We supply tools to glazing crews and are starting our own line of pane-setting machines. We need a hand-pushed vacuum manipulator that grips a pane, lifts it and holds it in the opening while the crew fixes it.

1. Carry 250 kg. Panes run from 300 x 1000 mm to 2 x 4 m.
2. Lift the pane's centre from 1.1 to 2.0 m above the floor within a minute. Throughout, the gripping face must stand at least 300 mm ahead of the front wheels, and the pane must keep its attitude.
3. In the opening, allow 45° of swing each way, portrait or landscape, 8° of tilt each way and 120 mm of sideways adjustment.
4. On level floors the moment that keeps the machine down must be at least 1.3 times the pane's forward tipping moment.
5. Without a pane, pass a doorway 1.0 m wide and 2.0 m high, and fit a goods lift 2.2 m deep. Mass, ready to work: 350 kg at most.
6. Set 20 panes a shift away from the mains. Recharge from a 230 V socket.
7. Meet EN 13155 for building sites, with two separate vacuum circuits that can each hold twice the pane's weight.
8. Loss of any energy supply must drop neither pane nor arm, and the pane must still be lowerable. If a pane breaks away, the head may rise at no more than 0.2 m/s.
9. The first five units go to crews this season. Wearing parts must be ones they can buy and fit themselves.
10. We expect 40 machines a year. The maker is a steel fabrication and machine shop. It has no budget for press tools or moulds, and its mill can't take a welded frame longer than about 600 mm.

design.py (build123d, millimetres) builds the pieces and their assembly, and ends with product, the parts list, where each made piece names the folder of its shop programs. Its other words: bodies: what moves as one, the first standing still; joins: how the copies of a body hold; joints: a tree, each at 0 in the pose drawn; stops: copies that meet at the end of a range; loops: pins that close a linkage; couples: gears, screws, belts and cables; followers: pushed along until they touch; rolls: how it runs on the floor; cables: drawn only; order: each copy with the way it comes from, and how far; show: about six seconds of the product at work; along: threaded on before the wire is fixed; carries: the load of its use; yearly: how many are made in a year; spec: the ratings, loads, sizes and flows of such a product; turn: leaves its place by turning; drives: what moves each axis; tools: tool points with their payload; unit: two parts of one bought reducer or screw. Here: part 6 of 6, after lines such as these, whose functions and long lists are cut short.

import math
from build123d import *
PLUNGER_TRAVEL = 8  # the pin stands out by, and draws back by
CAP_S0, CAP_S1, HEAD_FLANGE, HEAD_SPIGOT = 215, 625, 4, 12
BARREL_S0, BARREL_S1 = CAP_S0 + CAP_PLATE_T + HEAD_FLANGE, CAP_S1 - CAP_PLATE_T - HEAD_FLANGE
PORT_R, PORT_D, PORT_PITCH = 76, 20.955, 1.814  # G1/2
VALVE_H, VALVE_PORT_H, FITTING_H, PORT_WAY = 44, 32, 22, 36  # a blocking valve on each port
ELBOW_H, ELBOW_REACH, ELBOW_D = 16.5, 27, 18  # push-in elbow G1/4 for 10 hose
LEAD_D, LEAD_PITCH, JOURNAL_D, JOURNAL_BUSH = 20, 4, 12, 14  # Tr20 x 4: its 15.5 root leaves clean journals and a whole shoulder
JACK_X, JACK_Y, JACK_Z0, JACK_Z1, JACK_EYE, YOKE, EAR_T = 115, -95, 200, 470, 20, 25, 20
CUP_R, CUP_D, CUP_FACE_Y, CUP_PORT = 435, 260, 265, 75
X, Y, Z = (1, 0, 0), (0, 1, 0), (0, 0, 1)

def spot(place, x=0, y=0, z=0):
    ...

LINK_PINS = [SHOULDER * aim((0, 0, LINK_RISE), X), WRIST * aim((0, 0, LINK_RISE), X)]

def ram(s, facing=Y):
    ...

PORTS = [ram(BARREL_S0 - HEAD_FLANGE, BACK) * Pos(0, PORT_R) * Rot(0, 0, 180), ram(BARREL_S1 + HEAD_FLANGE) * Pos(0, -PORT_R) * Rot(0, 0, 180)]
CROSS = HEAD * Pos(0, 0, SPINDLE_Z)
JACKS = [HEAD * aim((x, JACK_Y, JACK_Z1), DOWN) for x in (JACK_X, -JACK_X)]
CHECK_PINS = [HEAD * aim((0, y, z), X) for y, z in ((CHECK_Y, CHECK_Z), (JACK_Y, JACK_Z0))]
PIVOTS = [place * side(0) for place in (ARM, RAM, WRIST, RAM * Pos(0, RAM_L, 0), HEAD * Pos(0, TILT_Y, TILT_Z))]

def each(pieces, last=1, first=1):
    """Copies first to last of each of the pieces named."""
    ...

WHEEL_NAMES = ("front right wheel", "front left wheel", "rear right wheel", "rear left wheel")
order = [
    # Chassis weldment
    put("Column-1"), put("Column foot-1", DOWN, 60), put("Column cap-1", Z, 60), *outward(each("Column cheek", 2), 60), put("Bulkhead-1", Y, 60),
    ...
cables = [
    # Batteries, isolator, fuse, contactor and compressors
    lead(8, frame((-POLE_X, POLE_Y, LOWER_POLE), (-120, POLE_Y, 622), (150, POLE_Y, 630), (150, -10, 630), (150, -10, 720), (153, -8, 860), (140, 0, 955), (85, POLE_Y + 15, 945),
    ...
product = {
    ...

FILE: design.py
    "loops": [
        {"between": ["link", "wrist"], "at": spot(LINK_PINS[1]), "axis": X},
        {"between": ["piston", "beam"], "at": spot(PIVOTS[3]), "axis": X},
        *[{"between": [f"{hand} tilt rod", "carriage"], "at": spot(place, z=JACK_Z1 - JACK_Z0), "axis": X} for hand, place in zip(("right", "left"), JACKS)],
        {"between": ["speed check rod", "carriage"], "at": spot(CHECK_PINS[1]), "axis": X},
    ],
    "followers": [{"joint": "end valve", "between": ["End valve plunger-1", "Piston-1"], "toward": -1}],
    "couples": [{"follows": "shift screw", "drive": "side shift", "ratio": 360 / LEAD_PITCH, "between": ["Lead screw-1", "Lead nut-1"], "unit": True}],
    "drives": [
        # The lift: a 200 bore, less the damper's rod, pushes 16.2 kN at the load limiter's 5.2 bar, on a lever of 218 mm as drawn and 250 mm with the beam level. The pane needs 15.0 kN;
        # the arm stalls at 280 kg, and the machine would tip at 380. It runs at the damper's 25 mm/s for 40 to 80 mm on the receiver's air, and on at 7 mm/s on the compressors'.
        # Its "brake" is the blocking valves, which shut the air in on both sides
        {"joint": "piston stroke", "by": ["Barrel-1", "Piston-1"], "rated": 16200, "peak": 16200, "speed": 25, "brake": True},
        # Two 80 bores pull 6.6 kN at 7 bar and 7.5 kN at 8 bar, on a lever of 165 mm. At the priority valve's 6 bar they still give 930 N m, and the pane needs 565.
        {"joint": "tilt", "by": ["Tilt cylinder-1", "Tilt rod-1"], "rated": 1080, "peak": 1240, "speed": 4, "brake": True},
    ],
    # With the pane at full reach, the moment that keeps it on its wheels is 1.5 times the one that tips it; it works on level floors, stabilisers out.
    "tools": [{"on": "Hub plate-1", "at": spot(CROSS, y=CUP_FACE_Y), "payload_kg": 250}],
    "carries": [{"on": each("Cup plate", 4), "newtons": 2450}],
    "rolls": {"along": Y, "wheels": [[name, f"Tyre-{n}"] for n, name in enumerate(WHEEL_NAMES, 1)]},
    "cables": cables,
    "order": order,
    "show": [
        {"move": {"lift": -45, "tilt": 8, "swing lock": PLUNGER_TRAVEL, "turn lock": PLUNGER_TRAVEL}, "seconds": 1.5},
        {"move": {"lift": -20, "tilt": 0, "roll": -300}, "seconds": 1},
        {"move": {"turn": 90, "swing": -45, "steer": 25}, "seconds": 1.3},
        {"move": {"lift": 0, "swing": 0, "steer": 0, "roll": 0}, "seconds": 1.4},
        {"move": {"side shift": 60, "swing lock": 0, "turn lock": 0}, "seconds": 1},
    ],
    "spec": {
        "grams": 350000,
        "volts": 24, "watts": 730,
        "loads": [{"in": "Barrel-1", "bar": 8}, {"in": "Air receiver-1", "bar": 8}],
        "flows": [
            {"of": "air", "bar": 7, "in": spot(PORTS[0], x=ELBOW_REACH - 2, z=VALVE_H + ELBOW_H), "out": spot(ram(BARREL_S0 + HEAD_SPIGOT + 5), y=-PORT_R), "bore": 8},
        ],
    },
}
